Visit note: regional public hospital group, framework tender

The group wants a hand-pushed, battery-powered pulsed xenon UV disinfection cart for patient rooms and treatment rooms between patients. We would build about 300 a year. Cleaning staff wheel it in, start it and leave. They treat each room from two or three positions.

**Use**
- It takes 200 W and runs 2.4 hours on a charge. Their chargers give 29.4 V, 4 A through an XLR plug and serve 25.2 V batteries.
- Its light must reach the top of a 700 mm bedside table one metre from the cart, on every side.
- The lamp stays covered whenever anyone is near. From covered to ready may take 15 s.
- It parks under a 900 mm worktop, within 550 x 450 mm with the wheels turned any way. Two people lift it into a van, so 32 kg at most.
- Expect a 100 N push and a 280 N lift on the handle, and 200 N from someone leaning on the highest point in use.

**Safety**
- No flash with a person in the room or the room door open. Their door contacts come on an M12 plug.
- If anything moves under power, a trapped finger may bear 50 N at most, and must come free with a flat battery.
- When a service opening is uncovered, everything inside must fall below 60 V within 3 s.
- It is wiped daily with disinfectant, and drinks get spilt on parked equipment.

**Service**
The tender scores repair by the hospital's own technicians. They must change lamp, battery and air filters with hand tools, without reaching high voltage.

**Our side**
We build instrument cabinets in small series. New dies and moulds must be able to serve our other cabinets too, and we have no frame welder.

---

**What the brief fixes**

At 25.2 V, 200 W is 7.9 A. A 20 Ah battery holds 504 Wh, or 2.5 hours, but only 2 hours once it has aged to 80%. With 3.5 Ah cells the same case holds 28 Ah, and the aged battery still gives 28 x 0.8 x 25.2 / 200 = 2.8 hours. The structure has three load cases: 100 N forwards and 280 N upwards on the handle, and 200 N down on the raised lamp head, possibly at its edge. The lamp must be covered near people and must look over the cart's own top in use.

**Covering the lamp**

A fixed lamp under a hood is the simplest layout. At the 900 mm limit its 232 mm head would leave a cabinet only 668 mm high, and someone would have to remove the hood while standing beside the lamp. I let the lamp sink into the cabinet instead. The deck frame is 745 mm high. The cap rises to 977 mm and sinks 221 mm to close the opening. The handle, at 800 mm, is then the highest point.

Three 12 mm square rods carry the cap. The U-lamp's legs are 48 mm apart and turned so that no rod hides both from any direction.

**A lift that holds itself**

A belt on a 16 mm pulley would be faster, but a 0.4 N m motor holds only 0.4 / 0.008 = 50 N through it, and a leaning person would drive the head down. A Tr10 x 2 screw locks itself and needs no brake. At 600 rpm it gives 20 mm/s, so the stroke takes 11 s.

The stepper is limited to 0.12 N m at starting. At 30% efficiency that gives 2π x 0.12 x 0.3 / 0.002 = 113 N, and about 75 N when running at 0.08 N m. The head weighs about 19 N. As a pinned column 371 mm long with a 7.5 mm root, the screw would buckle at about 2.1 kN.

One profile rail with a long block guides the head. Rail and screw share a 100 x 10 mm aluminium mast. A 200 N load at the cap's edge puts 200 x 215 = 43 N m into it. Beside the bracket holes 81 mm of width remains, so the stress is 43,000 / 1,350 = 32 MPa.

**Fingers**

A screw that can push 110 N must not push a finger directly. The carriage therefore rests loose on a saddle, and a spring holds the saddle up on the nut. The spring gives 21 mm x 1.95 N/mm = 41 N as fitted. Less the head's weight, a finger caught on the way up bears 22 N before the spring yields, and about 26 N when a switch stops the motor some 2 mm later. On the way down the nut leaves the head behind, so only 19 N rests on a finger.

Without power, a hand can press the head down 10 mm or lift it 25 mm. The foam ring under the cap has to close under that same 19 N: 1,470 mm² at 10 kPa takes 15 N.

**A cabinet without welding**

A welded tube frame is ruled out by labour. Equally stiff steel panels, 1.4 mm thick, would add about 5 kg over 0.9 m² and take the cart past 32 kg. I use 2 mm 5052 aluminium sheet in grooved quarter-round 6063 extrusions.

One section makes the posts and the top rails. Die-cast A380 joints connect them, and moulded ASA caps close the corners. These dies can serve other cabinets. Flared grooves let the panels slide in, and the joints' countersunk screws draw the frame together. An 8 mm base plate carries the posts and casters.

The handle is gravity die cast in A356, since its grip cranks back from the display and changes section along its length. With 280 N in the middle of 262 mm, the moment is 18.3 N m and the stress about 36 MPa. Two gussets hook under the rails, so the lift goes into the frame and not into the deck sheet.

**Flash energy and its enclosure**

A 22 µF capacitor at 2.5 kV stores 69 J. Two flashes a second take 138 W, which leaves 62 W for losses, fans and control. The capacitor's terminals, the choke and the dump parts sit under a bent polycarbonate cover with a closed roof.

The hatch, the service door, the battery door, the room's door contact and the upper limit switch form one series chain. The battery fills its opening, so the magnet on its door stands in a notch beside it. The chain is the only supply of the charger's controller and of the dump relay's coil. A broken wire therefore has the same effect as an open door: charging stops and the relay connects 20 kΩ. The time constant is 0.44 s, and 2.5 kV falls to 60 V in 0.44 x 3.73 = 1.6 s.

Four 120-degree radar sensors look out through the plastic corner caps, which overlaps their fields by 30 degrees at each side. Any one of them blocks firing in hardware.

The lamp stands in a PTFE cup. The sockets of its two legs lie 33 mm below the cup's floor, under wells sealed by O-rings. The three pins differ in diameter, so the lamp fits only one way.

**Bought parts, air and cables**

Casters, battery, lamp, capacitor, stepper, rail, screw and nut, bearings, radars and fans are bought; the screw's ends and the nut are machined further. Two 80 mm fans blow in through slide-out filters, one into the battery bay and one across the charger. The bay's filter sits on the outside of the side panel, since inside it would lie about 340 mm from the service door, behind the pulse supply's cover. Over each air opening a folded hood throws spills 16 mm clear of the wall; its foot is glued along its whole length, so that nothing runs behind it. Air leaves high in the service door. At 9 l/s, 60 W should warm it by about 6 K.

The lamp's leads, the trigger and switch cables and the bonding wire run up the back of the mast and through a small drag chain. Clamps at both ends take their pull.

**Making it at 300 a year**

Sheet parts are laser-cut and folded where needed, so changes need no tools. The gaskets are knife-cut, since rule dies would fit this cart alone. The lift's bearing blocks and motor bracket are milled from bar. Dowels set their places on the mast, with one round hole and one slot per pair so that hole spacing may vary. Turned pillars carry the shelf.

**Assembly and service**

Posts, pillars, sills and casters go on the base plate first, then the battery tray. The lift is built on the bench, fixed to the shelf and lowered in with it. Panels slide down their grooves, and the finished top comes down over the rods. The collar then ties lift and deck together.

For a new lamp, three cap screws and one keeper screw come out. The battery slides out behind a four-screw door, away from the pulse supply. One filter is reached inside the service door; the other slides out sideways, under the hood on the side panel.

**Check against the brief**

- Height under 900 mm: met, 800 mm stowed.
- Plan 550 x 450 mm: met, 472 x 394 mm with the brake pedals turned outwards.
- Mass 32 kg: met, 28 kg.
- 200 W for 2.4 hours: met, 3.5 hours on nominal capacity and 2.8 hours when aged to 80%.
- Their chargers: met; a full charge takes at least 28 / 4 = 7 hours.
- Ready in 15 s: met, 11 s of travel.
- Lamp covered near people: it rises only into an empty room, but takes 11 s to sink when someone walks in, so there the need is missed. The controller must lower it at once, and the buyer must say whether a blocked lamp may stay in sight that long.
- Table top at one metre: in sight on every side, though towards the rear the handle's grip hides a narrow band of the lamp and its feet up to about the lower half. Dose is to be tested. The cap shades the ceiling above, and the floor is dark to about 0.8 m from the sides, hence several positions.
- Handle loads: the grip has ample strength, 36 MPa against a yield of about 80 MPa even as cast; the whole joint is to be tested. If the front wheels are blocked, about 50 N at the handle tips the cart (275 N x 143 / 791), so a 100 N push is safe only while it rolls, and the need is missed. Fixed front wheels must touch the floor 270 mm ahead of the centre of mass, with 3 kg of ballast at the rear to offset the battery: 304 x 270 / 791 = 104 N, at 547 mm length and 31 kg. That leaves 4% on the push and 1 kg for all other changes. How the base carries these wheels and the ballast has to be worked out, and tipping, length and mass are to be tested.
- 200 N lean: the mast is strong enough, 32 MPa against a yield of 240 MPa. The rail block, and the 3 mm shelf between its windows, are to be tested.
- Finger force 50 N: met while the switches work, 26 N up and 19 N down. If the switch that stops the motor fails, the drive's free travel runs out, after 10 mm going up or 25 mm going down, and the motor's full force follows, so there it is missed. Each direction needs a second switch that by itself blocks the motor that way only, and lets it back off the finger. How carriage and saddle carry these switches has to be worked out.
- Release with a flat battery: met by hand while the switches work. Once a failed switch has let the free travel run out, the screw holds the finger fast, so this too depends on the second switches.
- No flash with people present: not shown for the moment the room's door opens. The chain stops the charger, but the capacitor takes 1.6 s to empty and flashes are 0.5 s apart, so the door contact must also block firing in hardware. Radar coverage is to be tested.
- Below 60 V in 3 s: 1.6 s for the main capacitor when the hatch, the service door or the battery door opens, which depends on one relay with slower bleed resistors behind it. Missed at the cap over the lamp, which has no contact: opening it does not start the discharge, but turning off the main switch or pulling out the battery does. A second relay with its own resistors must back the first, and the cap needs a contact in the chain, wired clear of the flash. Room for the one under the pulse supply's cover, and a way for the other's wires, have to be worked out. With two relay coils the chain carries 0.1 + 1 / 25.2 = 0.14 A, so the upper limit switch, rated 0.1 A, must be a stronger type. The trigger circuit is to be tested.
- Wiping and spills: deck and cap are sealed when stowed, to be tested, except at the main switch: its plain rocker must give way to a sealed one. With the lamp raised, a gap of 1 to 3 mm stays open round its block and rods. The air openings in both sides are never closed, but each has a hood against spills running down the wall.
- Service with hand tools: met for lamp, battery and both filters. High voltage is kept from the hand by shelf and cover, but the lamp's sockets, 33 mm down their wells, can stay charged until the cap has its contact, so for the lamp that part is still open.
- Shared tooling: met for the extrusions, corner joints and caps; the gaskets need no die. The handle's die serves only decks that suit its 262 mm span, so there it is missed. The handle must become two cast feet, which take over the crank, and a straight extruded grip cut to length. Their joints have to be worked out, and tested at 280 N.
- No frame welding: met.

There is no separate emergency stop. A second press of the start button disarms the lamp, and the main switch cuts every load.

The model below doesn't yet have the fixed front wheels and their ballast, the lift's second switches, the second dump relay with its resistors and the stronger limit switch, the cap's contact, the door contact's block on firing, the lamp's lowering when someone walks in, the sealed main switch or the divided handle, and can't be released without them.

design.py (build123d, millimetres) builds the pieces and their assembly, and ends with product, the parts list, where each made piece names the folder of its shop programs. Its other words: bodies: what moves as one, the first standing still; joins: how the copies of a body hold; joints: a tree, each at 0 in the pose drawn; after: joints that move first; holds_by: the pair that keeps a setting, or hand, or load; flexible: thin and springy; stops: copies that meet at the end of a range; couples: gears, screws, belts and cables; followers: pushed along until they touch; rolls: how it runs on the floor; springs: their two ends; cables: drawn only; order: each copy with the way it comes from, and how far; show: about six seconds of the product at work; along: threaded on before the wire is fixed; bends: pressed aside as the other moves; yearly: how many are made in a year; spec: the ratings, loads, sizes and flows of such a product; drives: what moves each axis; tools: tool points with their payload; unit: two parts of one bought reducer or screw. Part 1 of 5:

FILE: design.py
"""Pulsed xenon UV disinfection cart: an aluminium cabinet on four casters, with a flash lamp on a lead-screw lift."""
import math
from bisect import bisect
from functools import cache
from itertools import accumulate

from build123d import *


# Cabinet; the lamp axis is x = y = 0 and the handle is at -x
LENGTH, WIDTH, TOP, BOTTOM, EDGE_R = 450, 350, 745, 110, 40
CORNER_X, CORNER_Y, CORNER_Z = LENGTH / 2 - EDGE_R, WIDTH / 2 - EDGE_R, TOP - EDGE_R
SHEET, RECESS = 2, 2
EDGE_BREAK = 0.3  # on the cut edges of walls, doors, hoods and base plate
GROOVE_DEPTH, GROOVE_PLAY, PANEL_LAP, LIP_SETBACK, PROFILE_WALL = 7, 0.2, 6.5, 2.5, 2.4
OUTER_FLARE, INNER_FLARE, FLARE_L, LAP_NOSE, LAP_TAPER = 0.7, 1.2, 2, 0.5, 15  # lead-ins of grooves and panels
PORTS, PORT_R, PORT_SLIT, PORT_TAP = [(13, 26), (26, 13)], 4.5, 2.1, 16
DECK_TOP = TOP - RECESS
DECK_UNDER = DECK_TOP - SHEET
END_INSIDE, SIDE_INSIDE = LENGTH / 2 - RECESS - SHEET, WIDTH / 2 - RECESS - SHEET
JOINT_WALL, JOINT_R, JOINT_BOSS, JOINT_FLAT, JOINT_MOUTH, JOINT_CORE, JOINT_CORE_L, GATE_LAND = 4.5, 36.5, 8, 7, 26, (2.9, 4.1), 12, 0.6
DOME_WALL, DOME_STUD, STUD_CLIP_D, STUD_CLIP_L, STUD_CLIP_HOLE = 2.5, 3.2, 4.8, 9, 4.7  # tubular spring clip for a 3.2 stud
DOME_TIP = JOINT_MOUTH - STUD_CLIP_L - 1
SENSOR, SENSOR_FRONT, SENSOR_LUG, SENSOR_SCREW_R = (3.5, 14, 11), 33, (7, 2), 26.5  # a person sensor looks out level through each corner cap
SENSOR_LEAD_AT, SENSOR_LEAD_HOLE, SENSOR_LEAD_Z, BUSH_BORE, BUSH_FLANGE = (9, 16.5), 5, 694, 3, (7, 1)
DECK_BEAD = 0.6  # the sealant in the rails' grooves stands this far out on the deck
SILL_LIP, SILL_SCREW_Z = 9.5, 6
SILL_FLOOR, SILL_LEG, SILL_LEG_H, SILL_FOOT, SILL_FOOT_T, SILL_HOLE_IN, SILL_HOLE_END = 2, 3.5, 13, 21, 2.5, 14, 70
PANEL_BOTTOM = BOTTOM + SILL_FLOOR
BASE_T = 8
BASE_UNDER = BOTTOM - BASE_T
FAN, FAN_T, FAN_PITCH, FAN_HOLE, FAN_SCREW, FAN_Z = 80, 25, 71.5, 4.3, (5, 20), 170  # 80 mm fan standard
VENT_HOLE, VENT_STEP, VENT_RINGS = 3.5, 9.5, 4
FILTER, FILTER_T, FILTER_PLENUM, FILTER_WINDOW, FILTER_MAT, FILTER_LIP = 86, 7, (81, 2), (58, 72), (64, 86, 3), 1  # in front of each fan
CHARGER_FAN_AT, AIR_SLOT, AIR_SLOT_PITCH, INTAKE_R, INTAKE_ROWS = (114, 278), 3.5, 7, 39, 11  # on the service door, facing the charger's heat sink
OUTLET_AT, OUTLET_SLOT_L, OUTLET_PITCH, OUTLET_COUNT = (0, 630), 60, 70, (3, 8)  # high in the service door
HOOD, INLET_HOOD_L, OUTLET_HOOD_L, INLET_HOOD_UP, OUTLET_HOOD_UP = (14, 8, 14), 100, 220, 54, 30  # reach, lip and foot; lengths, and heights over the middle of the openings
REAR_SCREW_Y, SHELF_SCREW_Z, BOARD_SHELF_SCREW_Z = 122, 203, 375
HATCH_W, HATCH_H, HATCH_Z, HATCH_SCREW_Z = 262, 186, 524, 82
HATCH_LAP = 18
DOOR_W, DOOR_H, DOOR_Z, DOOR_KEY = 360, 488, 456, 20  # in the far side, with the hatch's lap; its middle screws stand high, so that it fits one way
INLET_Z, INLET_HOLE, INLET_SCREWS = 140, 24, [(-9.5, 12), (9.5, -12)]  # D-size panel connector: top left and bottom right from outside
DUST_CAP_H, DUST_HINGE_W, DUST_HINGE_TOP = 12, 12, 34
INLET_PLATE, INLET_PLATE_T = (32, 32), 4
ANTENNA_Z, ANTENNA_D, ANTENNA_H, ANTENNA_THREAD = 640, 40, 10, 12  # on the front panel
ROOM_SOCKET_Z, ROOM_SOCKET_D, ROOM_SOCKET_L = 260, 12, 14  # M12 socket for the switch on the room's door, on the front panel

# Casters
CASTER_X, CASTER_Y, CASTER_TURN, CASTER_TRAIL = 166, 124, -20, 23
WHEEL_D, WHEEL_W, WHEEL_GAP, WHEEL_DISC = 75, 16, 23, 58

# Deck
CONTROLS_X, BUTTON_Y, ROCKER_Y = -138, 92, -92
BUTTON_HOLE, ROCKER_CUTOUT = 19, (28, 22)  # 19 mm push button, KCD4 rocker
DISPLAY_PLATE, DISPLAY_PLATE_T, DISPLAY_SCREWS = (54, 98), 1, (59, 105)
LCD_SIZE, LCD_GLASS, LCD_Y = (37, 59), (31, 51), 5.5
INDICATORS, SOUND_HOLE, INDICATOR_D = [(-6, -38), (-14, -38)], (0, 41), 3
CONTROL_BOARD, BOARD_T, SPACER_H, GASKET_SQUEEZE = (68, 114), 1.6, 8, 0.5
COLLAR_D, COLLAR_T, COLLAR_GAP = 180, 4, 2
GASKET_T, COLLAR_SPACER = 3, 7  # the spacers leave the foam two thirds of its thickness
OPENING_IN, OPENING_R = 39.5, 9
COLLAR_OUTER_R, COLLAR_INNER_R, COLLAR_PAIR_ANGLE = 84, 72, 15
COLLAR_TOP = DECK_TOP + COLLAR_GAP + COLLAR_T
DECK_OPENING = 4  # wider all round than the collar's

# Handle; a row is: place along the span, front and rear edge behind the feet, underside, top, fullness, widest line
HANDLE_X, HANDLE_SPAN, FOOT_D, FOOT_H, DIE_DRAFT = -169, 262, 23, 33.5, 2
HANDLE_ROWS = [(0, 16, 38, 40, 53, 4, 46), (40, 16, 40, 40, 53, 4, 46), (70, 15, 44, 41, 54, 4, 47), (94, 9, 48, 41, 55, 4, 48),
               (107, 3, 37, 40, 53, 3.4, 45), (119, -8, 21, 32, 49, 2.7, 38), (131, -12.5, 13, 25, 44, 2.2, 33), (144, -12.5, 12.5, 25, 43, 2, 33)]
HANDLE_END = 12
GRUB_Z, GRUB_ANGLE = 9, 55
STUD_D, STUD_H, STUD_NECK, STUD_PLAY = 12, 18, 10, 0.1
HANDLE_PLATE, HANDLE_PLATE_W, HANDLE_PLATE_T, HANDLE_PLATE_PLAY = 50, 12, 8, 0.3

# Lamp head, as raised
CAP_D, CAP_T, CAP_TOP = 200, 4, 977
ROD, ROD_EDGE, ROD_R, ROD_ANGLES = 12, 2, 61, (60, 180, 300)
BLOCK_IN, BLOCK_BORE, BLOCK_TOP, BLOCK_CHAMFER = 38, 68, 747, 1
HOLDER_FLOOR, HOLDER_RIM, HOLDER_WALL = 725, 20, 2
LAMP_TUBE, LAMP_LEGS, LAMP_TOP, LAMP_STAY = 9, 48, 875, 8  # a 250 mm arc
TRIGGER_BAND_Z, TRIGGER_WIRE, TRIGGER_COLLAR_H = 754, 1.2, 8
HEAD_Z, HEAD_T, HEAD_D, ROD_TAP = 701, 6, 150, 14
HEAD_TOP = HEAD_Z + HEAD_T
CAP_UNDER = CAP_TOP - CAP_T
BLOCK_SCREW_R, HOLDER_SCREW_R, HOLDER_D, KEEL, KEEL_H, KEEL_PLAY = 45, 26, 67.6, (63, 28), 32, 0.6
LEG_WELL, STAY_WELL, WELL_D, TRIGGER_BORE, TRIGGER_SOCKET_L = 32, 14, 9.4, 8, 12
O_RING, O_GROOVE_D, O_GROOVE_W, O_GROOVE_DOWN = 1.5, 11.4, 2, 3
ANODE_PIN, CATHODE_PIN, TRIGGER_PIN, PIN_L, TRIGGER_PIN_L, LAMP_SEAL = 4, 3, 2, 12, 10, 14  # the pins differ, so that the lamp fits one way
LEG_VENT, LEG_VENT_OUT, STAY_VENT, STAY_VENT_OFF, VENT_RISE = 3, 19.5, 4, 5.5, 2  # the wells breathe into the cabinet, below their O-rings
STAY_NECK, KEEPER_W, KEEPER_T, KEEPER_NOSE, KEEPER_SCREW_R, KEEPER_PLAY = 6, 14, 3, 4, 14, 0.3  # a fork over the stay's foot holds the lamp down
BOOT_D, BOOT_H, BOOT_SPOUT, BOOT_REACH, BOOT_LEAD_DOWN, BOOT_ANGLES = 14, 15, 8, 18, 8, (210, 270)  # the plugs of anode and cathode
KEEL_BOTTOM = HEAD_TOP - KEEL_H
TRIGGER_SOCKET_Z = HOLDER_FLOOR - STAY_WELL - 1 - TRIGGER_SOCKET_L
SEAL_OUTER, SEAL_INNER, SEAL_T, SEAL_SQUEEZE = 159, 153, 4, 1  # it lands between the collar's screws, and takes 15 of the head's own 19 N
TRIGGER_BOARD, TRIGGER_SCREWS, TRIGGER_SPACER = (92, 56), (80, 44), 65

# Lift
STROKE, OVERRUN, LEAD = CAP_UNDER - SEAL_T + SEAL_SQUEEZE - COLLAR_TOP, 1, 2
MAST_X, MAST_T, MAST_W, MAST_TOP_Y, MAST_FOOT_Y = 110, 10, 100, 20, 35
TOP_PLATE_T, TOP_PLATE_D, TOP_PLATE_W = 8, 184, 64
MAST_TOP = DECK_UNDER - TOP_PLATE_T
RAIL_Y, RAIL_Z, RAIL_L, RAIL_W, RAIL_PITCH, SLIDER_H, SLIDER_W, SLIDER_PITCH = -30, 410, 320, 15, 40, 16, 32, 25  # MGN15H
CARRIAGE, HEAD_SCREWS_Y, HEAD_DOWELS_Y = (25, 106, 40), (-30, 47), (-4, 36)
SCREW_X, SCREW_Y, SCREW_D = MAST_X - SLIDER_H - CARRIAGE[0] / 2, 20, 10  # Tr10 x 2
CARRIAGE_Z = HEAD_Z - CARRIAGE[2]
SLIDER_Z = HEAD_Z - CARRIAGE[2] / 2
NUT_BODY, NUT_NECK, NUT_HEAD_H, NUT_FLANGE, NUT_FLANGE_T, NUT_FLOAT = 16, 13, 4, 40, 5, 0.5
SADDLE_T, SADDLE_W, SADDLE_NOSE, SADDLE_BACK, SADDLE_LEG, SADDLE_PLAY = 3, 40, 14, 21, 53, 0.3  # the carriage rests loose on a saddle, which a spring holds up under the nut's head
SPRING_WIRE, SPRING_D, SPRING_COILS, SPRING_FREE, SPRING_FITTED = 1.6, 20, 5.5, 48, 27  # 1.9 N/mm: 41 N as fitted, 60 N at the end of the yield
YIELD = 10  # the nut can rise this far under a head that is held down
NUT_DROP = SADDLE_T + SPRING_FITTED
NUT_Z = CARRIAGE_Z - NUT_DROP
LIFT_OFF, GUIDE_D, GUIDE_Y, GUIDE_THREAD, GUIDE_HEAD = 25, 5, 14, 8, (9, 4)  # the nut can sink this far from a head that is held up
DOWEL, DOWEL_L, DOWEL_PILOT, DOWEL_OUT, DOWEL_HOLE, RAIL_PIN_OUT = 4, 16, 3.8, 4, 8, 3
BLOCK_DOWELS, MOTOR_DOWELS, SLIDER_DOWELS, RAIL_DOWELS = 48, 38, 30, 240
DOWEL_SLOT = (5, 4.03)  # of two dowels, one stands in a reamed hole and one in a slot that points at it
BEARING_D, BEARING_W, JOURNAL = 19, 6, 6  # ball bearing 626
BLOCK_W, BLOCK_H, BLOCK_NOSE, BLOCK_SEAT, BLOCK_THROAT, BLOCK_BOLTS = 60, 16, 16.5, 12, 15, 32
RETAINER, RETAINER_SCREWS = 30, 20
BUFFER_D, BUFFER_H = 15, 8
BUFFER_SPACER, BUFFER_SPACER_STUD, BUFFER_SPACER_TAP = 30, 8, 10  # it holds the lower buffer up under the nut's flange, since the head only rests on the drive
BUFFER_HOLES = [(GUIDE_Y, 0), (0, GUIDE_Y)]  # of the lower and the upper buffer, from the lead screw's axis
UPPER_BLOCK_Z = HEAD_TOP + OVERRUN + BUFFER_H
GUIDE_L = NUT_DROP + NUT_FLANGE_T + LIFT_OFF
LOWER_BLOCK_TOP = NUT_Z - NUT_FLANGE_T - STROKE - OVERRUN - BUFFER_H - BUFFER_SPACER
BEARINGS_Z = LOWER_BLOCK_TOP - BLOCK_H + BLOCK_SEAT - 2 * BEARING_W
UPPER_BEARING_Z, COUPLING_Z, MOTOR_Z = UPPER_BLOCK_Z + 5, 314, 302
MOTOR_HOLES, MOTOR_PILOT, MOTOR_BRACKET_T, MOTOR_BRACKET_W, MOTOR_BRACKET_NOSE, MOTOR_BOLTS = 31, 22, 10, 50, 21.5, 18  # NEMA 17
SWITCH_HOLES, SWITCH_T, SWITCH_ROLLER_X = 9.5, 6.4, 7.5  # SS-01GL2
SWITCH_FREE, SWITCH_TRIP, SWITCH_SPARE, SWITCH_PRESSED = 19.3, 14.5, 1.2, 13.5  # of its roller, over its holes
CAM_T, CAM_FLAT, CAM_RISE, CAM_ANGLE, CAM_ON, CAM_SCREWS = 6, 6, 7, 30, 1, (20, 16)  # at each end of the stroke a roller stands CAM_ON on the flat
CAM_X = SCREW_X + CARRIAGE[0] / 2
SWITCH_X, SEAT_SWITCH_Y = CAM_X + SWITCH_PRESSED, 6.5
SWITCH_BRACKET, SWITCH_BRACKET_AT, SWITCH_BRACKET_T, SWITCH_SLOTS, SWITCH_SETTING = (45, 20), (-12.5, -4.5), 3, (-17, -29), 2.4
SWITCH_LEAD = SWITCH_ROLLER_X + CAM_ON - CAM_FLAT / 2
UPPER_SWITCH_Z, LOWER_SWITCH_Z = SLIDER_Z - SWITCH_LEAD, SLIDER_Z - STROKE + SWITCH_LEAD
CHAIN_Y, CHAIN_Z, CHAIN_LINK, CHAIN_SCREWS, CHAIN_BRACKET_H, CHAIN_LEG_W = -75, 570, (15, 24, 30), 12, 38, 34
LINK_DROP, LINK_CLAMP_DROP = 40, 17  # end link and lead clamp, below the middle of their bracket's screws
LEAD_CLAMP, LEAD_CLAMP_BORE, LEAD_CLAMP_SCREWS, BUNDLE_LIFT = (10, 28, 20), 10, 20, 9  # it squeezes the head's five cables, which are 10.4 across
RISER_CLAMPS_Z, HEAD_CLAMP_ANGLE, HEAD_CLAMP_RUN = (285, 410, 535), 160, 47  # up the back of the mast, and under the head plate

# Battery bay and pulse supply
BATTERY, BATTERY_Z, BATTERY_PLAY, PAD, PAD_R, PAD_T, PAD_SQUEEZE = (156, 136, 76), 127, 1, (60, 25), 5, 6, 2
BATTERY_X = END_INSIDE + SHEET - PAD_T + PAD_SQUEEZE - BATTERY[0] / 2
CLAMP_X, CLAMP_L, CLAMP_FOOT, CLAMP_TAB, CLAMP_SCREWS = 133, 134, 24, (120, 66), (110, 170)
DOCK, DOCK_NOSE, DOCK_Z, DOCK_SCREWS, DOCK_WINDOW = (56, 18, 12), (34, 10, 8), 180, 46, (34, 12)
DOCK_X = BATTERY_X - BATTERY[0] / 2 - DOCK[2]
FUSE_Y, FUSE_Z, FUSE_SCREWS, FUSE_WINDOW = 29, 150, 44, (22, 9)  # both fuses stand under the dock, and are changed with the battery out
BAY, BAY_DOOR, BAY_DOOR_T, BAY_SCREWS = (140, 80), (176, 92), 3, (160, 60)  # the battery slides out to the front
BAY_NOTCH, BAY_REED_Y = (25, 28), 92  # beside the battery, for the magnet on its door
BAY_Z = BATTERY_Z - BATTERY_PLAY + BAY[1] / 2
SHELF_TOP, SHELF_T, SHELF_FRONT, SHELF_W, SHELF_FLANGE = 217, 3, 160, 274, 23
PILLAR_D, PILLAR_X, PILLAR_Y, PILLAR_TAP = 14, (-194, 140), 104, 14
SHELF_WINDOWS, SHELF_WINDOW = [(92, -85), (92, 85)], (60, 50)
CAPACITOR_D, CAPACITOR_L, CAPACITOR_X, CAPACITOR_Y = 76, 150, -110, -46
BAND_X, BAND_W, BAND_T, BAND_FOOT, BAND_SCREWS = -65, 20, 0.8, 19, 102
CAN_STUD, CAN_STUD_L, CAN_BRACKET, CAN_FOOT, CAN_SCREWS = 12, 16, (50, 54), 19, (12, 36)
CHOKE_AT, RELAY_AT, RELAY_SCREWS, RESISTORS, RESISTOR_SCREWS = (20, -76), (8, 72), 56, [(13, 18), (13, -14)], (39.7, 21.4)
CHARGER_AT, CHARGER_BOARD, CHARGER_SCREWS, STANDOFF_H = (-108, 61), (156, 88), (146, 78), 12
TRANSFORMER_AT, SINK_AT = (8, 8), (-42, 32)  # on the charger board
SINK, SINK_TAP, THERMAL_PAD, TAB_BUSH = (46, 14, 36), 7, (13, 18, 0.25), (6, 1)  # pad and bush insulate the charger's transistor from its sink and its screw
TAB_OFF, TAB_BACK, TAB_T, TAB_HOLE, TAB_HOLE_Z = 10, 3.15, 1.3, 3.6, 16  # TO-220: its place along the sink, and its tab behind its legs
TRANSISTOR_AT = (SINK_AT[0] + TAB_OFF, SINK_AT[1] - SINK[1] / 2 - THERMAL_PAD[2] - TAB_BACK)
COVER_X, COVER_L, COVER_W, COVER_H, COVER_FOOT, COVER_BEND_R, COVER_SCREWS = -21, 150, 220, 100, 19, 4, (110, 242)
COVER_SLOT, COVER_SLOT_PITCH, COVER_SLOT_Z, COVER_TAB, COVER_TAB_SLOT = (30, 4), 24, 72, (12, 5), (13, 3)
FRONT_TABS_Y, REAR_TABS_Y = (-15, 45), (-96, 4)
LEADS_Y = -39  # where the lamp's leads leave the cover
FRONT_NOTCHES, REAR_NOTCHES = [(LEADS_Y, 22, 10), (RELAY_AT[1], 8, 11)], [(65, 100, 15), (69, 46, 50)]  # y, width, height
BOARD_SHELF_TOP, BOARD_SHELF_DEPTH, BOARD_SHELF_FLANGE = 387, 120, 20
DRIVE_AT, DRIVE_BOARD, DRIVE_SCREWS = (-160, 20), (90, 130), (80, 120)
REED, REED_Y, REED_GAP, DOOR_REED_Z = (24, 10, 6), -69, 8, 560
CLIP_LIFT, FEED_X, PAIR_X, LOOM_X, LOOM_Z = 5, -172, -140, -50, 220  # the cables' ways along the walls
FEED_CORNER, CHARGE_Y = (-130, -36), 20  # and over the base plate
BOND_Z, BOND_STUDS_X, BOND_STUD, BOND_FLANGE, LUG_T = 250, (112, -80, -173), (4, 10), (5.5, 0.8), 0.8  # inside the side, front and door panel

# Metric threads: pitch, clearance hole, hole for a clinch nut
PITCH = {2: 0.4, 3: 0.5, 4: 0.7, 5: 0.8, 6: 1, 10: 1.5, 12: 1.75}
CLEAR = {2: 2.4, 3: 3.4, 4: 4.5, 5: 5.5, 6: 6.6, 10: 11, 12: 13.5}
CLINCH_HOLE = {3: 4.2, 4: 5.4, 5: 6.4}
SMALL_TAP = 8  # depth of a blind M3
SUNK_HEAD = 2.24  # ISO 10642 head over its thread


def grid(across_x, across_y, at=(0, 0)):
    return [(at[0] + i * across_x / 2, at[1] + j * across_y / 2) for i in (-1, 1) for j in (-1, 1)]


def on_circle(radius, angles):
    return [(radius * math.cos(math.radians(a)), radius * math.sin(math.radians(a))) for a in angles]


FLAT_ANGLES = [a - 60 for a in ROD_ANGLES]
ROD_POINTS = on_circle(ROD_R, ROD_ANGLES)
COLLAR_SCREWS = on_circle(COLLAR_OUTER_R, ROD_ANGLES) + on_circle(COLLAR_INNER_R, [a + s * COLLAR_PAIR_ANGLE for a in FLAT_ANGLES for s in (-1, 1)])
LAMP_ANGLE = ROD_ANGLES[0] - 90
BLOCK_SCREWS, HOLDER_SCREWS = on_circle(BLOCK_SCREW_R, ROD_ANGLES), on_circle(HOLDER_SCREW_R, (LAMP_ANGLE + 90, LAMP_ANGLE - 90))
LAMP_PINS = on_circle(LAMP_LEGS / 2, (LAMP_ANGLE, LAMP_ANGLE + 180))
GUIDE_SCREWS = [(0, SCREW_Y + j * GUIDE_Y) for j in (-1, 1)]
SLIDER_PINS = [(RAIL_Y + (SLIDER_W + DOWEL) / 2, CARRIAGE[2] / 2 + k * SLIDER_DOWELS / 2) for k in (-1, 1)]
RAIL_PINS = [(RAIL_Y + (RAIL_W + DOWEL) / 2, RAIL_Z + RAIL_L / 2 + k * RAIL_DOWELS / 2) for k in (-1, 1)]
CAM_HOLES = [(-CAM_SCREWS[0], k * CAM_SCREWS[1] / 2) for k in (-1, 1)]
SEAT_SWITCH_HOLES = [(SEAT_SWITCH_Y + j * SWITCH_HOLES / 2, SWITCH_PRESSED) for j in (-1, 1)]
POST_SCREWS = [(i * (CORNER_X + u), j * (CORNER_Y + v)) for i in (-1, 1) for j in (-1, 1) for u, v in PORTS]
SILL_SCREWS = grid(2 * (CORNER_X - SILL_HOLE_END), WIDTH - 2 * SILL_HOLE_IN) + grid(LENGTH - 2 * SILL_HOLE_IN, 2 * (CORNER_Y - SILL_HOLE_END))
CASTERS = grid(2 * CASTER_X, 2 * CASTER_Y)
PILLARS = [(x, j * PILLAR_Y) for x in PILLAR_X for j in (-1, 1)]
CAN_END = CAPACITOR_X - CAPACITOR_L / 2
BAND_HOLES = [(BAND_X, CAPACITOR_Y + j * BAND_SCREWS / 2) for j in (-1, 1)]
CAN_HOLES = [(CAN_END - CAN_SCREWS[0], CAPACITOR_Y + j * CAN_SCREWS[1] / 2) for j in (-1, 1)]
COVER_HOLES = grid(*COVER_SCREWS, (COVER_X, 0))[1::2]
COVER_TABS = [((x, -(COVER_W + SHEET) / 2), 0) for x, _ in COVER_HOLES] + [((COVER_X + i * (COVER_L + SHEET) / 2, y), 90) for i, ys in ((1, FRONT_TABS_Y), (-1, REAR_TABS_Y)) for y in ys]
CLAMP_HOLES, BAY_HOLES = grid(*CLAMP_SCREWS, (CLAMP_X, 0)), grid(*BAY_SCREWS, (0, BAY_Z))
RELAY_HOLES = [(RELAY_AT[0] + i * RELAY_SCREWS / 2, RELAY_AT[1]) for i in (-1, 1)]
RESISTOR_HOLES = [p for at in RESISTORS for p in grid(*RESISTOR_SCREWS, at)[::3]]
FUSES_Y = (-FUSE_Y, FUSE_Y)
FUSE_HOLES = [(y + j * FUSE_SCREWS / 2, FUSE_Z) for y in FUSES_Y for j in (-1, 1)]
EARTH_AT, HEAD_EARTH_AT, BONDS_AT = (10, 46), (-22, -60), [(112, -121), (148, -80), (112, 121)]  # bonding screws of capacitor, head and panels
CARRIAGE_BACK, MAST_BACK = SCREW_X - CARRIAGE[0] / 2, MAST_X + MAST_T
HEAD_CLAMP_AT = tuple(a + b for a, b in zip((CARRIAGE_BACK - SHEET - BUNDLE_LIFT, CHAIN_Y), *on_circle(HEAD_CLAMP_RUN, [HEAD_CLAMP_ANGLE])))
HEAD_CLAMP_HOLES = [(HEAD_CLAMP_AT[0] + x, HEAD_CLAMP_AT[1] + y) for x, y in on_circle(LEAD_CLAMP_SCREWS / 2, (HEAD_CLAMP_ANGLE - 90, HEAD_CLAMP_ANGLE + 90))]
SENSOR_SCREW_AT, KEEPER_SCREW_AT, STAY_VENT_AT = on_circle(SENSOR_SCREW_R, [45]) + on_circle(KEEPER_SCREW_R, [LAMP_ANGLE - 90]) + on_circle(STAY_VENT_OFF, [LAMP_ANGLE + 90])
LEG_VENTS = on_circle(LEG_VENT_OUT, (LAMP_ANGLE, LAMP_ANGLE + 180))
MAST_MIDDLE = MAST_X + MAST_T / 2
RAIL_HOLES_Z = [RAIL_Z + RAIL_PITCH * (k + 0.5) for k in range(RAIL_L // RAIL_PITCH)]
BRACKETS_Z = (MOTOR_Z + MOTOR_BRACKET_T / 2, LOWER_BLOCK_TOP - BLOCK_H / 2, UPPER_BLOCK_Z + BLOCK_H / 2)
MAST_BOLTS, MAST_DOWELS = ([(SCREW_Y + j * apart / 2, z) for apart, z in zip((motor, block, block), BRACKETS_Z) for j in (-1, 1)] for motor, block in ((MOTOR_BOLTS, BLOCK_BOLTS), (MOTOR_DOWELS, BLOCK_DOWELS)))
SWITCH_BOLTS_Z = [z + way * slot for z, way in ((LOWER_SWITCH_Z, -1), (UPPER_SWITCH_Z, 1)) for slot in SWITCH_SLOTS]
HATCH_SCREWS = grid(2 * REAR_SCREW_Y, 2 * HATCH_SCREW_Z, (0, HATCH_Z))
DOOR_SCREWS = [(i * (DOOR_W - HATCH_LAP) / 2, DOOR_Z + z) for i in (-1, 1) for z in ((HATCH_LAP - DOOR_H) / 2, DOOR_KEY, (DOOR_H - HATCH_LAP) / 2)]
DIAGONAL = Plane((0, 0, 0), x_dir=(1, -1, 0), z_dir=(1, 1, 1))
UP, DOWN = (Align.CENTER, Align.CENTER, Align.MIN), (Align.CENTER, Align.CENTER, Align.MAX)


def facing(point, way):
    """The place of a screw head or a hole's mouth that looks along way."""
    return Plane(point, z_dir=way).location


def tapped(size, depth):
    """Blind tapped holes at the current places, drilled three pitches deeper."""
    Cylinder(size / 2, depth, align=DOWN, mode=Mode.SUBTRACT)
    Cylinder((size - PITCH[size]) / 2, depth + 3 * PITCH[size], align=DOWN, mode=Mode.SUBTRACT)


def reamed(depth):
    """Blind dowel holes at the current places, drilled 2 deeper."""
    Cylinder(DOWEL / 2, depth, align=DOWN, mode=Mode.SUBTRACT)
    Cylinder(DOWEL_PILOT / 2, depth + 2, align=DOWN, mode=Mode.SUBTRACT)


def dowel_slot():
    """The outline of a slot for the second dowel of a pair that lies along Y."""
    with BuildSketch() as sketch:
        SlotOverall(*DOWEL_SLOT, rotation=90)
    return sketch.sketch


def holes(points, diameter):
    """Round holes in the current sketch."""
    with Locations(*points):
        Circle(diameter / 2, mode=Mode.SUBTRACT)


def outline(points):
    """A polygon; a third number rounds that corner."""
    with BuildSketch() as sketch:
        Polygon(*[p[:2] for p in points], align=None)
        for x, y, *radius in points:
            if radius:
                fillet(sketch.vertices().sort_by_distance((x, y, 0))[0], radius[0])
    return sketch.sketch


def strip(path, thickness, radius):
    """The section of a sheet that is folded square at each corner of path; the metal lies to its left."""
    ways = [(Vector(b) - Vector(a)).normalized() for a, b in zip(path, path[1:])]
    left = [Vector(-w.Y, w.X) * thickness for w in ways]
    near, far = [path[0]], [tuple(Vector(path[0]) + left[0])[:2]]
    for k, corner in enumerate(path[1:-1]):
        turns_left = ways[k].cross(ways[k + 1]).Z > 0
        near.append((*corner, radius + thickness * turns_left))
        far.append((*tuple(Vector(corner) + left[k] + left[k + 1])[:2], radius + thickness * (not turns_left)))
    return outline(near + [path[-1], tuple(Vector(path[-1]) + left[-1])[:2]] + far[::-1])


def turned(points):
    """A half section (radius, z) to revolve about Z."""
    return Plane.XZ * outline(points)


def lamp_opening(wider=0):
    """The rounded triangle that the rods pass through."""
    return outline([(*p, OPENING_R + wider) for p in on_circle(2 * (OPENING_IN + wider), ROD_ANGLES)])


def panel_blank(width, height, bottom_lap):
    """A panel that laps into its grooves and is notched where a corner joint stands; y = 0 is its lower edge or seam."""
    w, lap, gap = width / 2, PANEL_LAP, 0.3
    right = [(w + lap, height - gap), (w - gap, height - gap), (w - gap, height + lap)]
    right = ([(w - gap, -lap), (w - gap, gap), (w + lap, gap)] if bottom_lap else [(w + LAP_NOSE, 0), (w + lap, LAP_TAPER)]) + right
    return outline(right + [(-x, y) for x, y in right[::-1]])


# ---- Frame ----
def edge_section():
    """The quarter-round extrusion, with a flared groove for a panel at each edge and two screw ports."""
    outer, inner = EDGE_R - RECESS + GROOVE_PLAY, EDGE_R - RECESS - SHEET - GROOVE_PLAY
    back, lip, chord = GROOVE_DEPTH + PROFILE_WALL, inner - PROFILE_WALL, sum(PORTS[0])
    half = PROFILE_WALL / math.sqrt(2)
    side = [(0, EDGE_R), (0, outer + OUTER_FLARE), (FLARE_L, outer), (GROOVE_DEPTH, outer), (GROOVE_DEPTH, inner), (LIP_SETBACK + FLARE_L, inner), (LIP_SETBACK, inner - INNER_FLARE),
            (LIP_SETBACK, lip), (GROOVE_DEPTH, lip), (GROOVE_DEPTH, chord - half - GROOVE_DEPTH)]
    with BuildSketch() as void:
        Circle(EDGE_R - PROFILE_WALL)
        Polygon((back, chord + half - back), (chord + half - back, back), (EDGE_R, back), (EDGE_R, EDGE_R), (back, EDGE_R), align=None, mode=Mode.INTERSECT)
        holes(PORTS, 2 * PORT_R)
        fillet(void.vertices().group_by(Axis.X)[0] + void.vertices().group_by(Axis.Y)[0], 0.8)
    with BuildSketch() as section:
        Polygon(*side, *[(v, u) for u, v in side[::-1]], (EDGE_R, EDGE_R), align=None)
        Circle(EDGE_R, mode=Mode.INTERSECT)
        with Locations(*PORTS):
            Circle(PORT_R)
        add(void.sketch, mode=Mode.SUBTRACT)
        holes(PORTS, 5 - PITCH[5])
        with Locations(*PORTS):
            Rectangle(2 * PORT_R, PORT_SLIT, rotation=225, align=(Align.MIN, Align.CENTER), mode=Mode.SUBTRACT)
    return section.sketch


def edge_profile(length):
    with BuildPart() as part:
        extrude(edge_section(), length, dir=(0, 0, 1))
        with Locations(*[facing((u, v, z), (0, 0, way)) for u, v in PORTS for z, way in ((0, -1), (length, 1))]):
            Cylinder(5 / 2, PORT_TAP, align=DOWN, mode=Mode.SUBTRACT)
    return part.part


def make_post():
    return edge_profile(CORNER_Z - BOTTOM)


def make_long_rail():
    return edge_profile(2 * CORNER_X)


def make_short_rail():
    return edge_profile(2 * CORNER_Y)


JOINT_HOLES = [(tuple(p[k:] + p[:k]), tuple(w[k:] + w[:k])) for k in range(3) for u, v in PORTS for p, w in [([u, v, JOINT_WALL], [0, 0, 1])]]


def ball_corner(radius):
    """An eighth of a ball."""
    with BuildPart() as part:
        with BuildSketch(Plane.XZ):
            Circle(radius)
            Rectangle(radius, radius, align=Align.MIN, mode=Mode.INTERSECT)
        revolve(revolution_arc=90)
    return part.part


def joint_casting():
    """Three walls that meet the ends of two rails and a post, a cored boss for the corner cap's clip, and a flat where the gate is trimmed."""
    with BuildPart() as pocket:
        with Locations((JOINT_WALL,) * 3):
            Box(EDGE_R, EDGE_R, EDGE_R, align=Align.MIN)
        fillet([e for e in pocket.edges() if sorted(e.center())[1] < JOINT_WALL + 1], 1.5)
    with BuildPart() as part:
        add(ball_corner(JOINT_R))
        add(pocket.part, mode=Mode.SUBTRACT)
        r = JOINT_BOSS / 2
        revolve(DIAGONAL * turned([(0, JOINT_FLAT), (r + 0.5, JOINT_FLAT), (r, JOINT_MOUTH), (0, JOINT_MOUTH)]), Axis((0, 0, 0), (1, 1, 1)))
        split(bisect_by=DIAGONAL.offset(JOINT_FLAT))
        core = [(0, -JOINT_CORE_L), (JOINT_CORE[0] / 2, -JOINT_CORE_L, 1), (JOINT_CORE[1] / 2, 0), (0, 0)]
        revolve(DIAGONAL.offset(JOINT_MOUTH) * turned(core), Axis((0, 0, 0), (1, 1, 1)), mode=Mode.SUBTRACT)
        split(bisect_by=Plane(DIAGONAL.y_dir * (JOINT_R / math.sqrt(3) - GATE_LAND), z_dir=-DIAGONAL.y_dir))
    return part.part


def make_corner_joint():
    """Its countersunk screws draw rails and post into line. The wall on the post carries a person sensor, and lets its lead through."""
    with BuildPart() as part:
        add(joint_casting())
        with Locations(*[facing(p, way) for p, way in JOINT_HOLES]):
            CounterSinkHole(CLEAR[5] / 2, 5 * SUNK_HEAD / 2, JOINT_WALL, counter_sink_angle=90)
        with Locations(DIAGONAL.offset(JOINT_MOUTH)):
            Cylinder(STUD_CLIP_HOLE / 2, JOINT_MOUTH, align=DOWN, mode=Mode.SUBTRACT)
        for at, diameter in ((SENSOR_SCREW_AT, 3), (SENSOR_LEAD_AT, SENSOR_LEAD_HOLE)):
            with Locations(at):
                Cylinder(diameter / 2, JOINT_WALL, align=UP, mode=Mode.SUBTRACT)
    return part.part


def make_corner_cap():
    """It is pushed on from outside, by a stud along its diagonal."""
    inside, r = EDGE_R - DOME_WALL, DOME_STUD / 2
    with BuildPart() as part:
        add(ball_corner(EDGE_R))
        Sphere(inside, rotation=(0, 0, 180), mode=Mode.SUBTRACT)
        revolve(DIAGONAL * turned([(0, DOME_TIP), (r - 0.5, DOME_TIP), (r, DOME_TIP + 1), (r, JOINT_MOUTH), (r + 0.15, inside + 1), (0, inside + 1)]), Axis((0, 0, 0), (1, 1, 1)))
        fillet([e for e in part.edges() if abs(e.position_at(0).length - inside) < 0.01 and 3 * DOME_STUD < e.length < 4 * DOME_STUD], 0.7)
    return part.part


SILL_GROOVE = (RECESS - GROOVE_PLAY, RECESS + SHEET + GROOVE_PLAY)
SILL_BACK = SILL_GROOVE[1] + SILL_LEG
SILL_SECTION = [(0, 0, 0.5), (SILL_FOOT, 0, 0.5), (SILL_FOOT, SILL_FOOT_T, 0.5), (SILL_BACK, SILL_FOOT_T, 1), (SILL_BACK, SILL_LEG_H, 0.5), (SILL_GROOVE[1], SILL_LEG_H, 1),
                (SILL_GROOVE[1], SILL_FLOOR), (SILL_GROOVE[0], SILL_FLOOR), (SILL_GROOVE[0], SILL_LIP, 0.5), (0, SILL_LIP, 0.5)]
SILL_PLAY = 0.3  # at each end


def sill(half):
    """The strip under a panel: it runs along X, with its lip at y = 0."""
    with BuildPart() as part:
        extrude(Plane.YZ * outline(SILL_SECTION), half - SILL_PLAY, both=True)
        with Locations(*[(i * (half - SILL_HOLE_END), SILL_HOLE_IN, SILL_FOOT_T) for i in (-1, 1)]):
            Hole(CLEAR[4] / 2)
        with Locations(facing((0, 0, SILL_SCREW_Z), (0, -1, 0))):
            Cylinder(3 / 2, SILL_BACK, align=DOWN, mode=Mode.SUBTRACT)
            Cylinder(CLEAR[3] / 2, RECESS, align=DOWN, mode=Mode.SUBTRACT)
    return part.part


def make_long_sill():
    return sill(CORNER_X)


def make_short_sill():
    return sill(CORNER_Y)


def make_base_plate():
    with BuildPart() as part:
        with BuildSketch():
            RectangleRounded(LENGTH - 2 * RECESS, WIDTH - 2 * RECESS, EDGE_R - RECESS)
            holes(PILLARS, CLEAR[5])
            holes(CASTERS, CLEAR[10])
            holes(SILL_SCREWS + CLAMP_HOLES, 4)
        extrude(amount=BASE_T)
        with Locations(*[facing((x, y, 0), (0, 0, -1)) for x, y in POST_SCREWS]):
            CounterSinkHole(CLEAR[5] / 2, 5 * SUNK_HEAD / 2, counter_sink_angle=90)
    return part.part


def make_pillar():
    height = SHELF_TOP - SHELF_T - BOTTOM
    with BuildPart() as part:
        Cylinder(PILLAR_D / 2, height, align=UP)
        chamfer(part.edges().filter_by(GeomType.CIRCLE), 0.5)
        with Locations(facing((0, 0, 0), (0, 0, -1)), facing((0, 0, height), (0, 0, 1))):
            tapped(5, PILLAR_TAP)
    return part.part


# ---- Panels; their y is the height over their lower edge ----
def wall_blank(half):
    with BuildSketch() as sketch:
        add(panel_blank(2 * half, CORNER_Z - PANEL_BOTTOM, False))
        holes([(0, SILL_SCREW_Z - SILL_FLOOR)], CLEAR[3])
    return sketch.sketch


def on_wall(points):
    return [(x, z - PANEL_BOTTOM) for x, z in points]


def make_side_panel():
    with BuildPart() as part:
        with BuildSketch():
            add(wall_blank(CORNER_X))
            with Locations(*on_wall([(0, FAN_Z)])):
                Circle(VENT_HOLE / 2, mode=Mode.SUBTRACT)
                for ring in range(1, VENT_RINGS + 1):
                    with PolarLocations(ring * VENT_STEP, 6 * ring):
                        Circle(VENT_HOLE / 2, mode=Mode.SUBTRACT)
                holes(grid(FAN_PITCH, FAN_PITCH), CLEAR[FAN_SCREW[0]])
        extrude(amount=SHEET)
    return part.part


def make_door_panel():
    """The far side; lift and pulse supply are serviced through its opening."""
    with BuildPart() as part:
        with BuildSketch():
            add(wall_blank(CORNER_X))
            with Locations(*on_wall([(0, DOOR_Z)])):
                RectangleRounded(DOOR_W - 2 * HATCH_LAP, DOOR_H - 2 * HATCH_LAP, 8, mode=Mode.SUBTRACT)
            holes(on_wall(DOOR_SCREWS), CLINCH_HOLE[3])
        extrude(amount=SHEET)
    return part.part


def make_service_door():
    """With the inlet of the charger's fan low down, and the cabinet's outlet at the top."""
    with BuildPart() as part:
        with BuildSketch():
            RectangleRounded(DOOR_W, DOOR_H, 3)
            holes([(x, z - DOOR_Z) for x, z in DOOR_SCREWS], CLEAR[3])
            with Locations((CHARGER_FAN_AT[0], CHARGER_FAN_AT[1] - DOOR_Z)):
                holes(grid(FAN_PITCH, FAN_PITCH), CLEAR[FAN_SCREW[0]])
                for z in [(row - INTAKE_ROWS // 2) * AIR_SLOT_PITCH for row in range(INTAKE_ROWS)]:
                    with Locations((0, z)):
                        SlotOverall(2 * round(math.sqrt(INTAKE_R ** 2 - (abs(z) + AIR_SLOT / 2) ** 2)), AIR_SLOT, mode=Mode.SUBTRACT)
            with Locations((OUTLET_AT[0], OUTLET_AT[1] - DOOR_Z)), GridLocations(OUTLET_PITCH, AIR_SLOT_PITCH, *OUTLET_COUNT):
                SlotOverall(OUTLET_SLOT_L, AIR_SLOT, mode=Mode.SUBTRACT)
        extrude(amount=SHEET)
    return part.part


def hood(length):
    """It sheds what runs down the wall, which lies on z = 0; the underside of its roof lies on y = 0."""
    reach, lip, foot = HOOD
    with BuildPart() as part:
        extrude(Plane.YZ * strip([(-lip, reach), (0, reach), (0, 0), (foot, 0)], SHEET, SHEET), length / 2, both=True)
    return part.part


def make_short_hood():
    return hood(INLET_HOOD_L)


def make_long_hood():
    return hood(OUTLET_HOOD_L)


def make_front_panel():
    with BuildPart() as part:
        with BuildSketch():
            add(wall_blank(CORNER_Y))
            with Locations(*on_wall([(0, BAY_Z)])):
                RectangleRounded(*BAY, 4, mode=Mode.SUBTRACT)
            with Locations(*on_wall([(BAY[0] / 2, BAY_Z)])):
                RectangleRounded(*BAY_NOTCH, 3, mode=Mode.SUBTRACT)
            holes(on_wall(BAY_HOLES), CLINCH_HOLE[3])
            holes(on_wall([(0, ANTENNA_Z)]), CLEAR[6])
            holes(on_wall([(0, ROOM_SOCKET_Z)]), ROOM_SOCKET_D + 0.2)
        extrude(amount=SHEET)
    return part.part


INLET_HOLES = [(x, INLET_Z + z) for x, z in INLET_SCREWS]


def make_rear_panel():
    with BuildPart() as part:
        with BuildSketch():
            add(wall_blank(CORNER_Y))
            with Locations(*on_wall([(0, HATCH_Z)])):
                RectangleRounded(HATCH_W - 2 * HATCH_LAP, HATCH_H - 2 * HATCH_LAP, 8, mode=Mode.SUBTRACT)
            holes(on_wall(HATCH_SCREWS), CLINCH_HOLE[3])
            holes(on_wall([(j * REAR_SCREW_Y, z) for j in (-1, 1) for z in (SHELF_SCREW_Z, BOARD_SHELF_SCREW_Z)]), CLEAR[3])
            holes(on_wall([(0, INLET_Z)]), INLET_HOLE)
            holes(on_wall(INLET_HOLES), CLEAR[3])
        extrude(amount=SHEET)
    return part.part


def make_socket_plate():
    """Slips over the charge socket behind the panel, and takes its screws."""
    with BuildPart() as part:
        with BuildSketch():
            RectangleRounded(*INLET_PLATE, 3)
            holes([(0, 0)], INLET_HOLE + 0.2)
            holes(INLET_SCREWS, 3)
        extrude(amount=INLET_PLATE_T)
    return part.part


def make_hatch():
    with BuildPart() as part:
        with BuildSketch():
            RectangleRounded(HATCH_W, HATCH_H, 3)
            holes(grid(2 * REAR_SCREW_Y, 2 * HATCH_SCREW_Z), CLEAR[3])
        extrude(amount=SHEET)
    return part.part


HANDLE_FEET = [(HANDLE_X, j * HANDLE_SPAN / 2) for j in (-1, 1)]

def make_deck():
    with BuildPart() as part:
        with BuildSketch():
            with Locations((0, -CORNER_Y)):
                add(panel_blank(2 * CORNER_X, 2 * CORNER_Y, True))
            add(lamp_opening(DECK_OPENING), mode=Mode.SUBTRACT)
            holes(COLLAR_SCREWS, CLEAR[4])
            holes(HANDLE_FEET, CLEAR[6])
            with Locations((CONTROLS_X, 0)):
                holes([(0, BUTTON_Y)], BUTTON_HOLE + 0.2)
                holes(grid(*DISPLAY_SCREWS), CLEAR[3])
                holes([*INDICATORS, SOUND_HOLE], INDICATOR_D + 0.4)
                with Locations((0, LCD_Y)):
                    RectangleRounded(LCD_SIZE[0] + 1, LCD_SIZE[1] + 1, 0.5, mode=Mode.SUBTRACT)
                with Locations((0, ROCKER_Y)):
                    Rectangle(*ROCKER_CUTOUT, mode=Mode.SUBTRACT)
        extrude(amount=SHEET)
    return part.part


def make_display_plate():
    with BuildPart() as part:
        with BuildSketch():
            RectangleRounded(*DISPLAY_PLATE, 1)
            holes([*INDICATORS, SOUND_HOLE], INDICATOR_D)
            with Locations((0, LCD_Y)):
                Rectangle(*LCD_SIZE, mode=Mode.SUBTRACT)
        extrude(amount=DISPLAY_PLATE_T)
    return part.part


def make_display_gasket():
    with BuildPart() as part:
        with BuildSketch():
            Rectangle(*[side + 2 * GASKET_SQUEEZE for side in LCD_SIZE])
            Rectangle(*LCD_GLASS, mode=Mode.SUBTRACT)
        extrude(amount=DISPLAY_PLATE_T)
    return part.part


def make_collar():
    with BuildPart() as part:
        Cylinder(COLLAR_D / 2, COLLAR_T, align=UP)
        extrude(lamp_opening(), COLLAR_T, mode=Mode.SUBTRACT)
        chamfer(part.edges().group_by(Axis.Z)[-1], 0.5)
        with Locations(*[(x, y, COLLAR_T) for x, y in COLLAR_SCREWS]):
            CounterSinkHole(CLEAR[4] / 2, 4 * SUNK_HEAD / 2, counter_sink_angle=90)
    return part.part


def make_collar_gasket():
    with BuildPart() as part:
        with BuildSketch():
            Circle(COLLAR_D / 2)
            add(lamp_opening(DECK_OPENING), mode=Mode.SUBTRACT)
            holes(COLLAR_SCREWS, COLLAR_SPACER)
        extrude(amount=GASKET_T)
    return part.part


# ---- Handle: it runs along X with its feet on z = 0, and cranks toward +Y ----
def handle_section(x, y0, y1, z0, z1, n, mid, slope):
    """The outline across X: y0 to y1 wide at height mid, z0 to z1 high; n is 2 for an ellipse, more for a fuller one."""
    y, half, edges = (y0 + y1) / 2, (y1 - y0) / 2, []
    for high in (z1 - mid, z0 - mid):
        lean = min(slope * abs(high), 0.6 * half)
        turns = [k * math.pi / 400 for k in range(401)]
        rise = [abs(math.sin(t)) ** (2 / n) if 0 < k < 400 else 0 for k, t in enumerate(turns)]
        fine = [Vector(x, y + (half - lean * r) * math.copysign(abs(math.cos(t)) ** (2 / n), math.cos(t)), mid + high * r) for t, r in zip(turns, rise)]
        run = [0, *accumulate((b - a).length for a, b in zip(fine, fine[1:]))]
        spots = [(bisect(run, s := run[-1] * k / 12) - 1, s) for k in range(1, 12)]
        points = [fine[0], *(fine[i] + (fine[i + 1] - fine[i]) * ((s - run[i]) / (run[i + 1] - run[i])) for i, s in spots), fine[-1]]
        ways = [Vector(0, -lean, way * high).normalized() * (run[-1] / 12) for way in (1, -1)]
        edges.append(Edge.make_spline(points, ways, parameters=list(range(13)), scale=False))
    return Wire(edges)


def handle_rows(count=85):
    """The rows from end to end, closed by domes, at even steps on curves that never overshoot."""
    x, y0, y1, z0, z1, n, mid = HANDLE_ROWS[-1]
    y = (y0 + y1) / 2
    dome = [(x - HANDLE_END * (1 - 0.92 * math.sqrt(1 - f * f) - 0.08 * (1 - f)), y + (y0 - y) * f, y + (y1 - y) * f, mid + (z0 - mid) * f, mid + (z1 - mid) * f, n, mid) for f in (0.98, 0.93, 0.87, 0.8, 0.7, 0.6, 0.5, 0.4, 0.3, 0.2, 0.12)]
    half = HANDLE_ROWS[:-1] + dome
    rows = [(-r[0], *r[1:]) for r in half[:0:-1]] + half
    steps = [math.hypot(b[0] - a[0], max(abs(v - u) for u, v in zip(a[1:5], b[1:5]))) for a, b in zip(rows, rows[1:])]
    rates = [[(v - u) / h for u, v in zip(a, b)] for a, b, h in zip(rows, rows[1:], steps)]
    slopes = [rates[0], *([2 * p * q / (p + q) if p * q > 0 else 0 for p, q in zip(a, b)] for a, b in zip(rates, rates[1:])), rates[-1]]
    out = []
    for i in range(count):
        s, k = i * sum(steps) / (count - 1), 0
        while k < len(steps) - 1 and s > steps[k]:
            s, k = s - steps[k], k + 1
        t, h = s / steps[k], steps[k]
        out.append([(1 + 2 * t) * (1 - t) ** 2 * a + t * (1 - t) ** 2 * h * p + t * t * (3 - 2 * t) * b + t * t * (t - 1) * h * q for a, b, p, q in zip(rows[k], rows[k + 1], slopes[k], slopes[k + 1])])
    return out


@cache
def handle_casting(stock=0):
    """The grip and its two feet; stock lengthens the feet for facing."""
    slope = math.tan(math.radians(DIE_DRAFT))
    with BuildPart() as part:
        add(Solid.make_loft([handle_section(*row, 2 * slope) for row in handle_rows()]))
        with Locations((HANDLE_SPAN / 2, 0, -stock)):
            Cone(FOOT_D / 2 - slope * (FOOT_H / 2 + stock), FOOT_D / 2 + slope * FOOT_H / 2, FOOT_H + stock, align=UP)
        split(bisect_by=Plane.YZ)
        mirror(about=Plane.YZ)
    return part.part


GRUB_WAYS = [((i * HANDLE_SPAN / 2, 0, GRUB_Z), (i * s * math.sin(math.radians(GRUB_ANGLE)), s * math.cos(math.radians(GRUB_ANGLE)), 0)) for i in (-1, 1) for s in (-1, 1)]


def make_handle():
    with BuildPart() as part:
        add(handle_casting())
        with Locations(*[(i * HANDLE_SPAN / 2, 0, 0) for i in (-1, 1)]):
            Cylinder(STUD_D / 2, STUD_H + 1, align=UP, mode=Mode.SUBTRACT)
            Cone(STUD_D / 2 + 0.5, STUD_D / 2, 0.5, align=UP, mode=Mode.SUBTRACT)
        with Locations(*[facing(p, way) for p, way in GRUB_WAYS]):
            Cylinder(5 / 2, FOOT_D, align=UP, mode=Mode.SUBTRACT)
    return part.part


STUD_FLAT = 6  # takes a set screw


def make_handle_stud():
    """The set screws hold it in the handle by two flats, before the handle is screwed down."""
    r = (STUD_D - STUD_PLAY) / 2
    with BuildPart() as part:
        revolve(turned([(0, 0), (r, 0), (r, STUD_H - 0.8), (r - 0.8, STUD_H), (0, STUD_H)]))
        Cylinder(6 / 2, STUD_H, align=UP, mode=Mode.SUBTRACT)
        with Locations((0, 0, GRUB_Z)), PolarLocations(STUD_NECK / 2, 2):
            Box(STUD_D, STUD_D, STUD_FLAT, align=(Align.MIN, Align.CENTER, Align.CENTER), mode=Mode.SUBTRACT)
    return part.part


def make_handle_shim():
    """Fills the step between deck and rail under a foot, and is bedded in the deck's sealant."""
    flat = CORNER_Y - HANDLE_SPAN / 2 - DECK_BEAD
    with BuildPart() as part:
        with BuildSketch():
            Circle(FOOT_D / 2)
            with Locations((0, flat)):
                Rectangle(FOOT_D, FOOT_D, align=(Align.CENTER, Align.MIN), mode=Mode.SUBTRACT)
            Rectangle(CLEAR[6], FOOT_D, align=(Align.CENTER, Align.MIN), mode=Mode.SUBTRACT)
            Circle(CLEAR[6] / 2, mode=Mode.SUBTRACT)
        extrude(amount=RECESS)
    return part.part


FOOT_IN = (CORNER_X + HANDLE_X, CORNER_Y - HANDLE_SPAN / 2)
HANDLE_PLATE_HOLES = [(-FOOT_IN[0], -FOOT_IN[1]), (-FOOT_IN[1], -FOOT_IN[0])]
HOOK_IN, HOOK_OUT, HOOK_DROP = LIP_SETBACK - GROOVE_PLAY, GROOVE_DEPTH - HANDLE_PLATE_PLAY, PROFILE_WALL + GROOVE_PLAY


def make_handle_plate():
    """A gusset in a corner of the deck. Its two rebated edges hook under the rails' inner lips, so that the handle lifts the frame."""
    half = [(-HANDLE_PLATE_PLAY, HOOK_OUT), (-HANDLE_PLATE, HOOK_OUT, 2), (-HANDLE_PLATE, -HANDLE_PLATE_W, 6)]
    with BuildPart() as part:
        with BuildSketch():
            add(outline([(-HANDLE_PLATE_PLAY, -HANDLE_PLATE_PLAY), *half, *[(y, x, *r) for x, y, *r in half[::-1]]]))
            holes(HANDLE_PLATE_HOLES, CLEAR[6])
        extrude(amount=HANDLE_PLATE_T)
        with Locations((0, 0, HANDLE_PLATE_T)), PolarLocations(HOOK_IN, 2, angular_range=180):
            Box(HOOK_OUT, 2 * HANDLE_PLATE, HOOK_DROP, align=(Align.MIN, Align.CENTER, Align.MAX), mode=Mode.SUBTRACT)
    return part.part


# ---- Battery bay and shelves ----
TRAY_H, CLAMP_H = BATTERY_Z - BOTTOM, BATTERY_Z + BATTERY[2] + BATTERY_PLAY - BOTTOM - SHEET
DOCK_HOLES = [(j * DOCK_SCREWS / 2, DOCK_Z) for j in (-1, 1)]


def make_battery_pad():
    with BuildPart() as part:
        with BuildSketch():
            RectangleRounded(*PAD, PAD_R)
        extrude(amount=PAD_T)
    return part.part


def make_battery_door():
    with BuildPart() as part:
        with BuildSketch():
            RectangleRounded(*BAY_DOOR, 8)
            holes(grid(*BAY_SCREWS), CLEAR[3])
        extrude(amount=BAY_DOOR_T)
    return part.part


def hat(half, height):
    """A top-hat section across Y, with its feet on z = 0; half and height are inside it."""
    edge = BATTERY[1] / 2 + BATTERY_PLAY + CLAMP_FOOT
    return Plane.YZ * strip([(-edge, 0), (-half, 0), (-half, height), (half, height), (half, 0), (edge, 0)], SHEET, SHEET)


def make_battery_tray():
    """The battery slides in on it, level with the opening in the front panel."""
    with BuildPart() as part:
        extrude(hat(BATTERY[1] / 2 - SHEET, TRAY_H - SHEET), CLAMP_L / 2, both=True)
        with Locations(*grid(*CLAMP_SCREWS)):
            Hole(CLEAR[4] / 2)
    return part.part


def make_battery_clamp():
    """A hat over the battery, on the tray's feet; a tab down its rear end carries the dock and the two fuse holders."""
    x, floor = DOCK_X - CLAMP_X, BOTTOM + SHEET
    with BuildPart() as part:
        extrude(hat(BATTERY[1] / 2 + BATTERY_PLAY, CLAMP_H), CLAMP_L / 2, both=True)
        extrude(Plane.XZ * strip([(x, CLAMP_H - CLAMP_TAB[1]), (x, CLAMP_H), (0, CLAMP_H)], SHEET, SHEET), CLAMP_TAB[0] / 2, both=True)
        with Locations(*grid(*CLAMP_SCREWS)):
            Hole(CLEAR[4] / 2)
        with BuildSketch(Plane.YZ.offset(x)):
            with Locations((0, DOCK_Z - floor)):
                RectangleRounded(*DOCK_WINDOW, 2)
            with Locations(*[(y, FUSE_Z - floor) for y in FUSES_Y]):
                RectangleRounded(*FUSE_WINDOW, 2)
            with Locations(*[(y, z - floor) for y, z in DOCK_HOLES + FUSE_HOLES]):
                Circle(CLEAR[3] / 2)
        extrude(amount=-SHEET, mode=Mode.SUBTRACT)
    return part.part


def tray(front, thickness, flange):
    """A shelf with its top on z = 0, folded down at both sides and against the rear panel."""
    t, y, rear = thickness, SHELF_W / 2 - thickness, -END_INSIDE + thickness
    start = rear + 3 * t
    with BuildPart() as part:
        extrude(Plane.YZ.offset(start) * strip([(-y, -flange), (-y, -t), (y, -t), (y, -flange)], t, t), front - start, dir=(1, 0, 0))
        extrude(Plane.XZ * strip([(rear, -flange), (rear, -t), (start + t, -t)], t, t), REAR_SCREW_Y + 7, both=True)
    return part.part


def rear_holes(z):
    return [facing((-END_INSIDE, j * REAR_SCREW_Y, z), (-1, 0, 0)) for j in (-1, 1)]


SHELF_NUTS = {4: BAND_HOLES + CAN_HOLES + COVER_HOLES + RELAY_HOLES + [EARTH_AT] + BONDS_AT, 3: RESISTOR_HOLES, 5: [CHOKE_AT]}
MAST_FEET = [(MAST_MIDDLE, j * MAST_FOOT_Y) for j in (-1, 1)]


def make_shelf():
    with BuildPart() as part:
        add(tray(SHELF_FRONT, SHELF_T, SHELF_FLANGE))
        with BuildSketch():
            with Locations(*SHELF_WINDOWS):
                RectangleRounded(*SHELF_WINDOW, 10)
            with Locations(*[Location(at, angle) for at, angle in COVER_TABS]):
                Rectangle(*COVER_TAB_SLOT)
            for points, diameter in [(PILLARS + MAST_FEET, CLEAR[5]), (grid(*CHARGER_SCREWS, CHARGER_AT), CLINCH_HOLE[3]), *[(p, CLINCH_HOLE[d]) for d, p in SHELF_NUTS.items()]]:
                with Locations(*points):
                    Circle(diameter / 2)
        extrude(amount=-SHELF_T, mode=Mode.SUBTRACT)
        with Locations(*rear_holes(SHELF_SCREW_Z - SHELF_TOP)):
            Hole(CLINCH_HOLE[3] / 2, SHELF_T + 1)
    return part.part


def make_board_shelf():
    with BuildPart() as part:
        add(tray(-END_INSIDE + BOARD_SHELF_DEPTH, SHEET, BOARD_SHELF_FLANGE))
        with Locations(*grid(*DRIVE_SCREWS, DRIVE_AT), *rear_holes(BOARD_SHELF_SCREW_Z - BOARD_SHELF_TOP)):
            Hole(CLINCH_HOLE[3] / 2, SHEET + 1)
    return part.part


BAND_PINCH = 0.3  # the band stands this much short, and squeezes
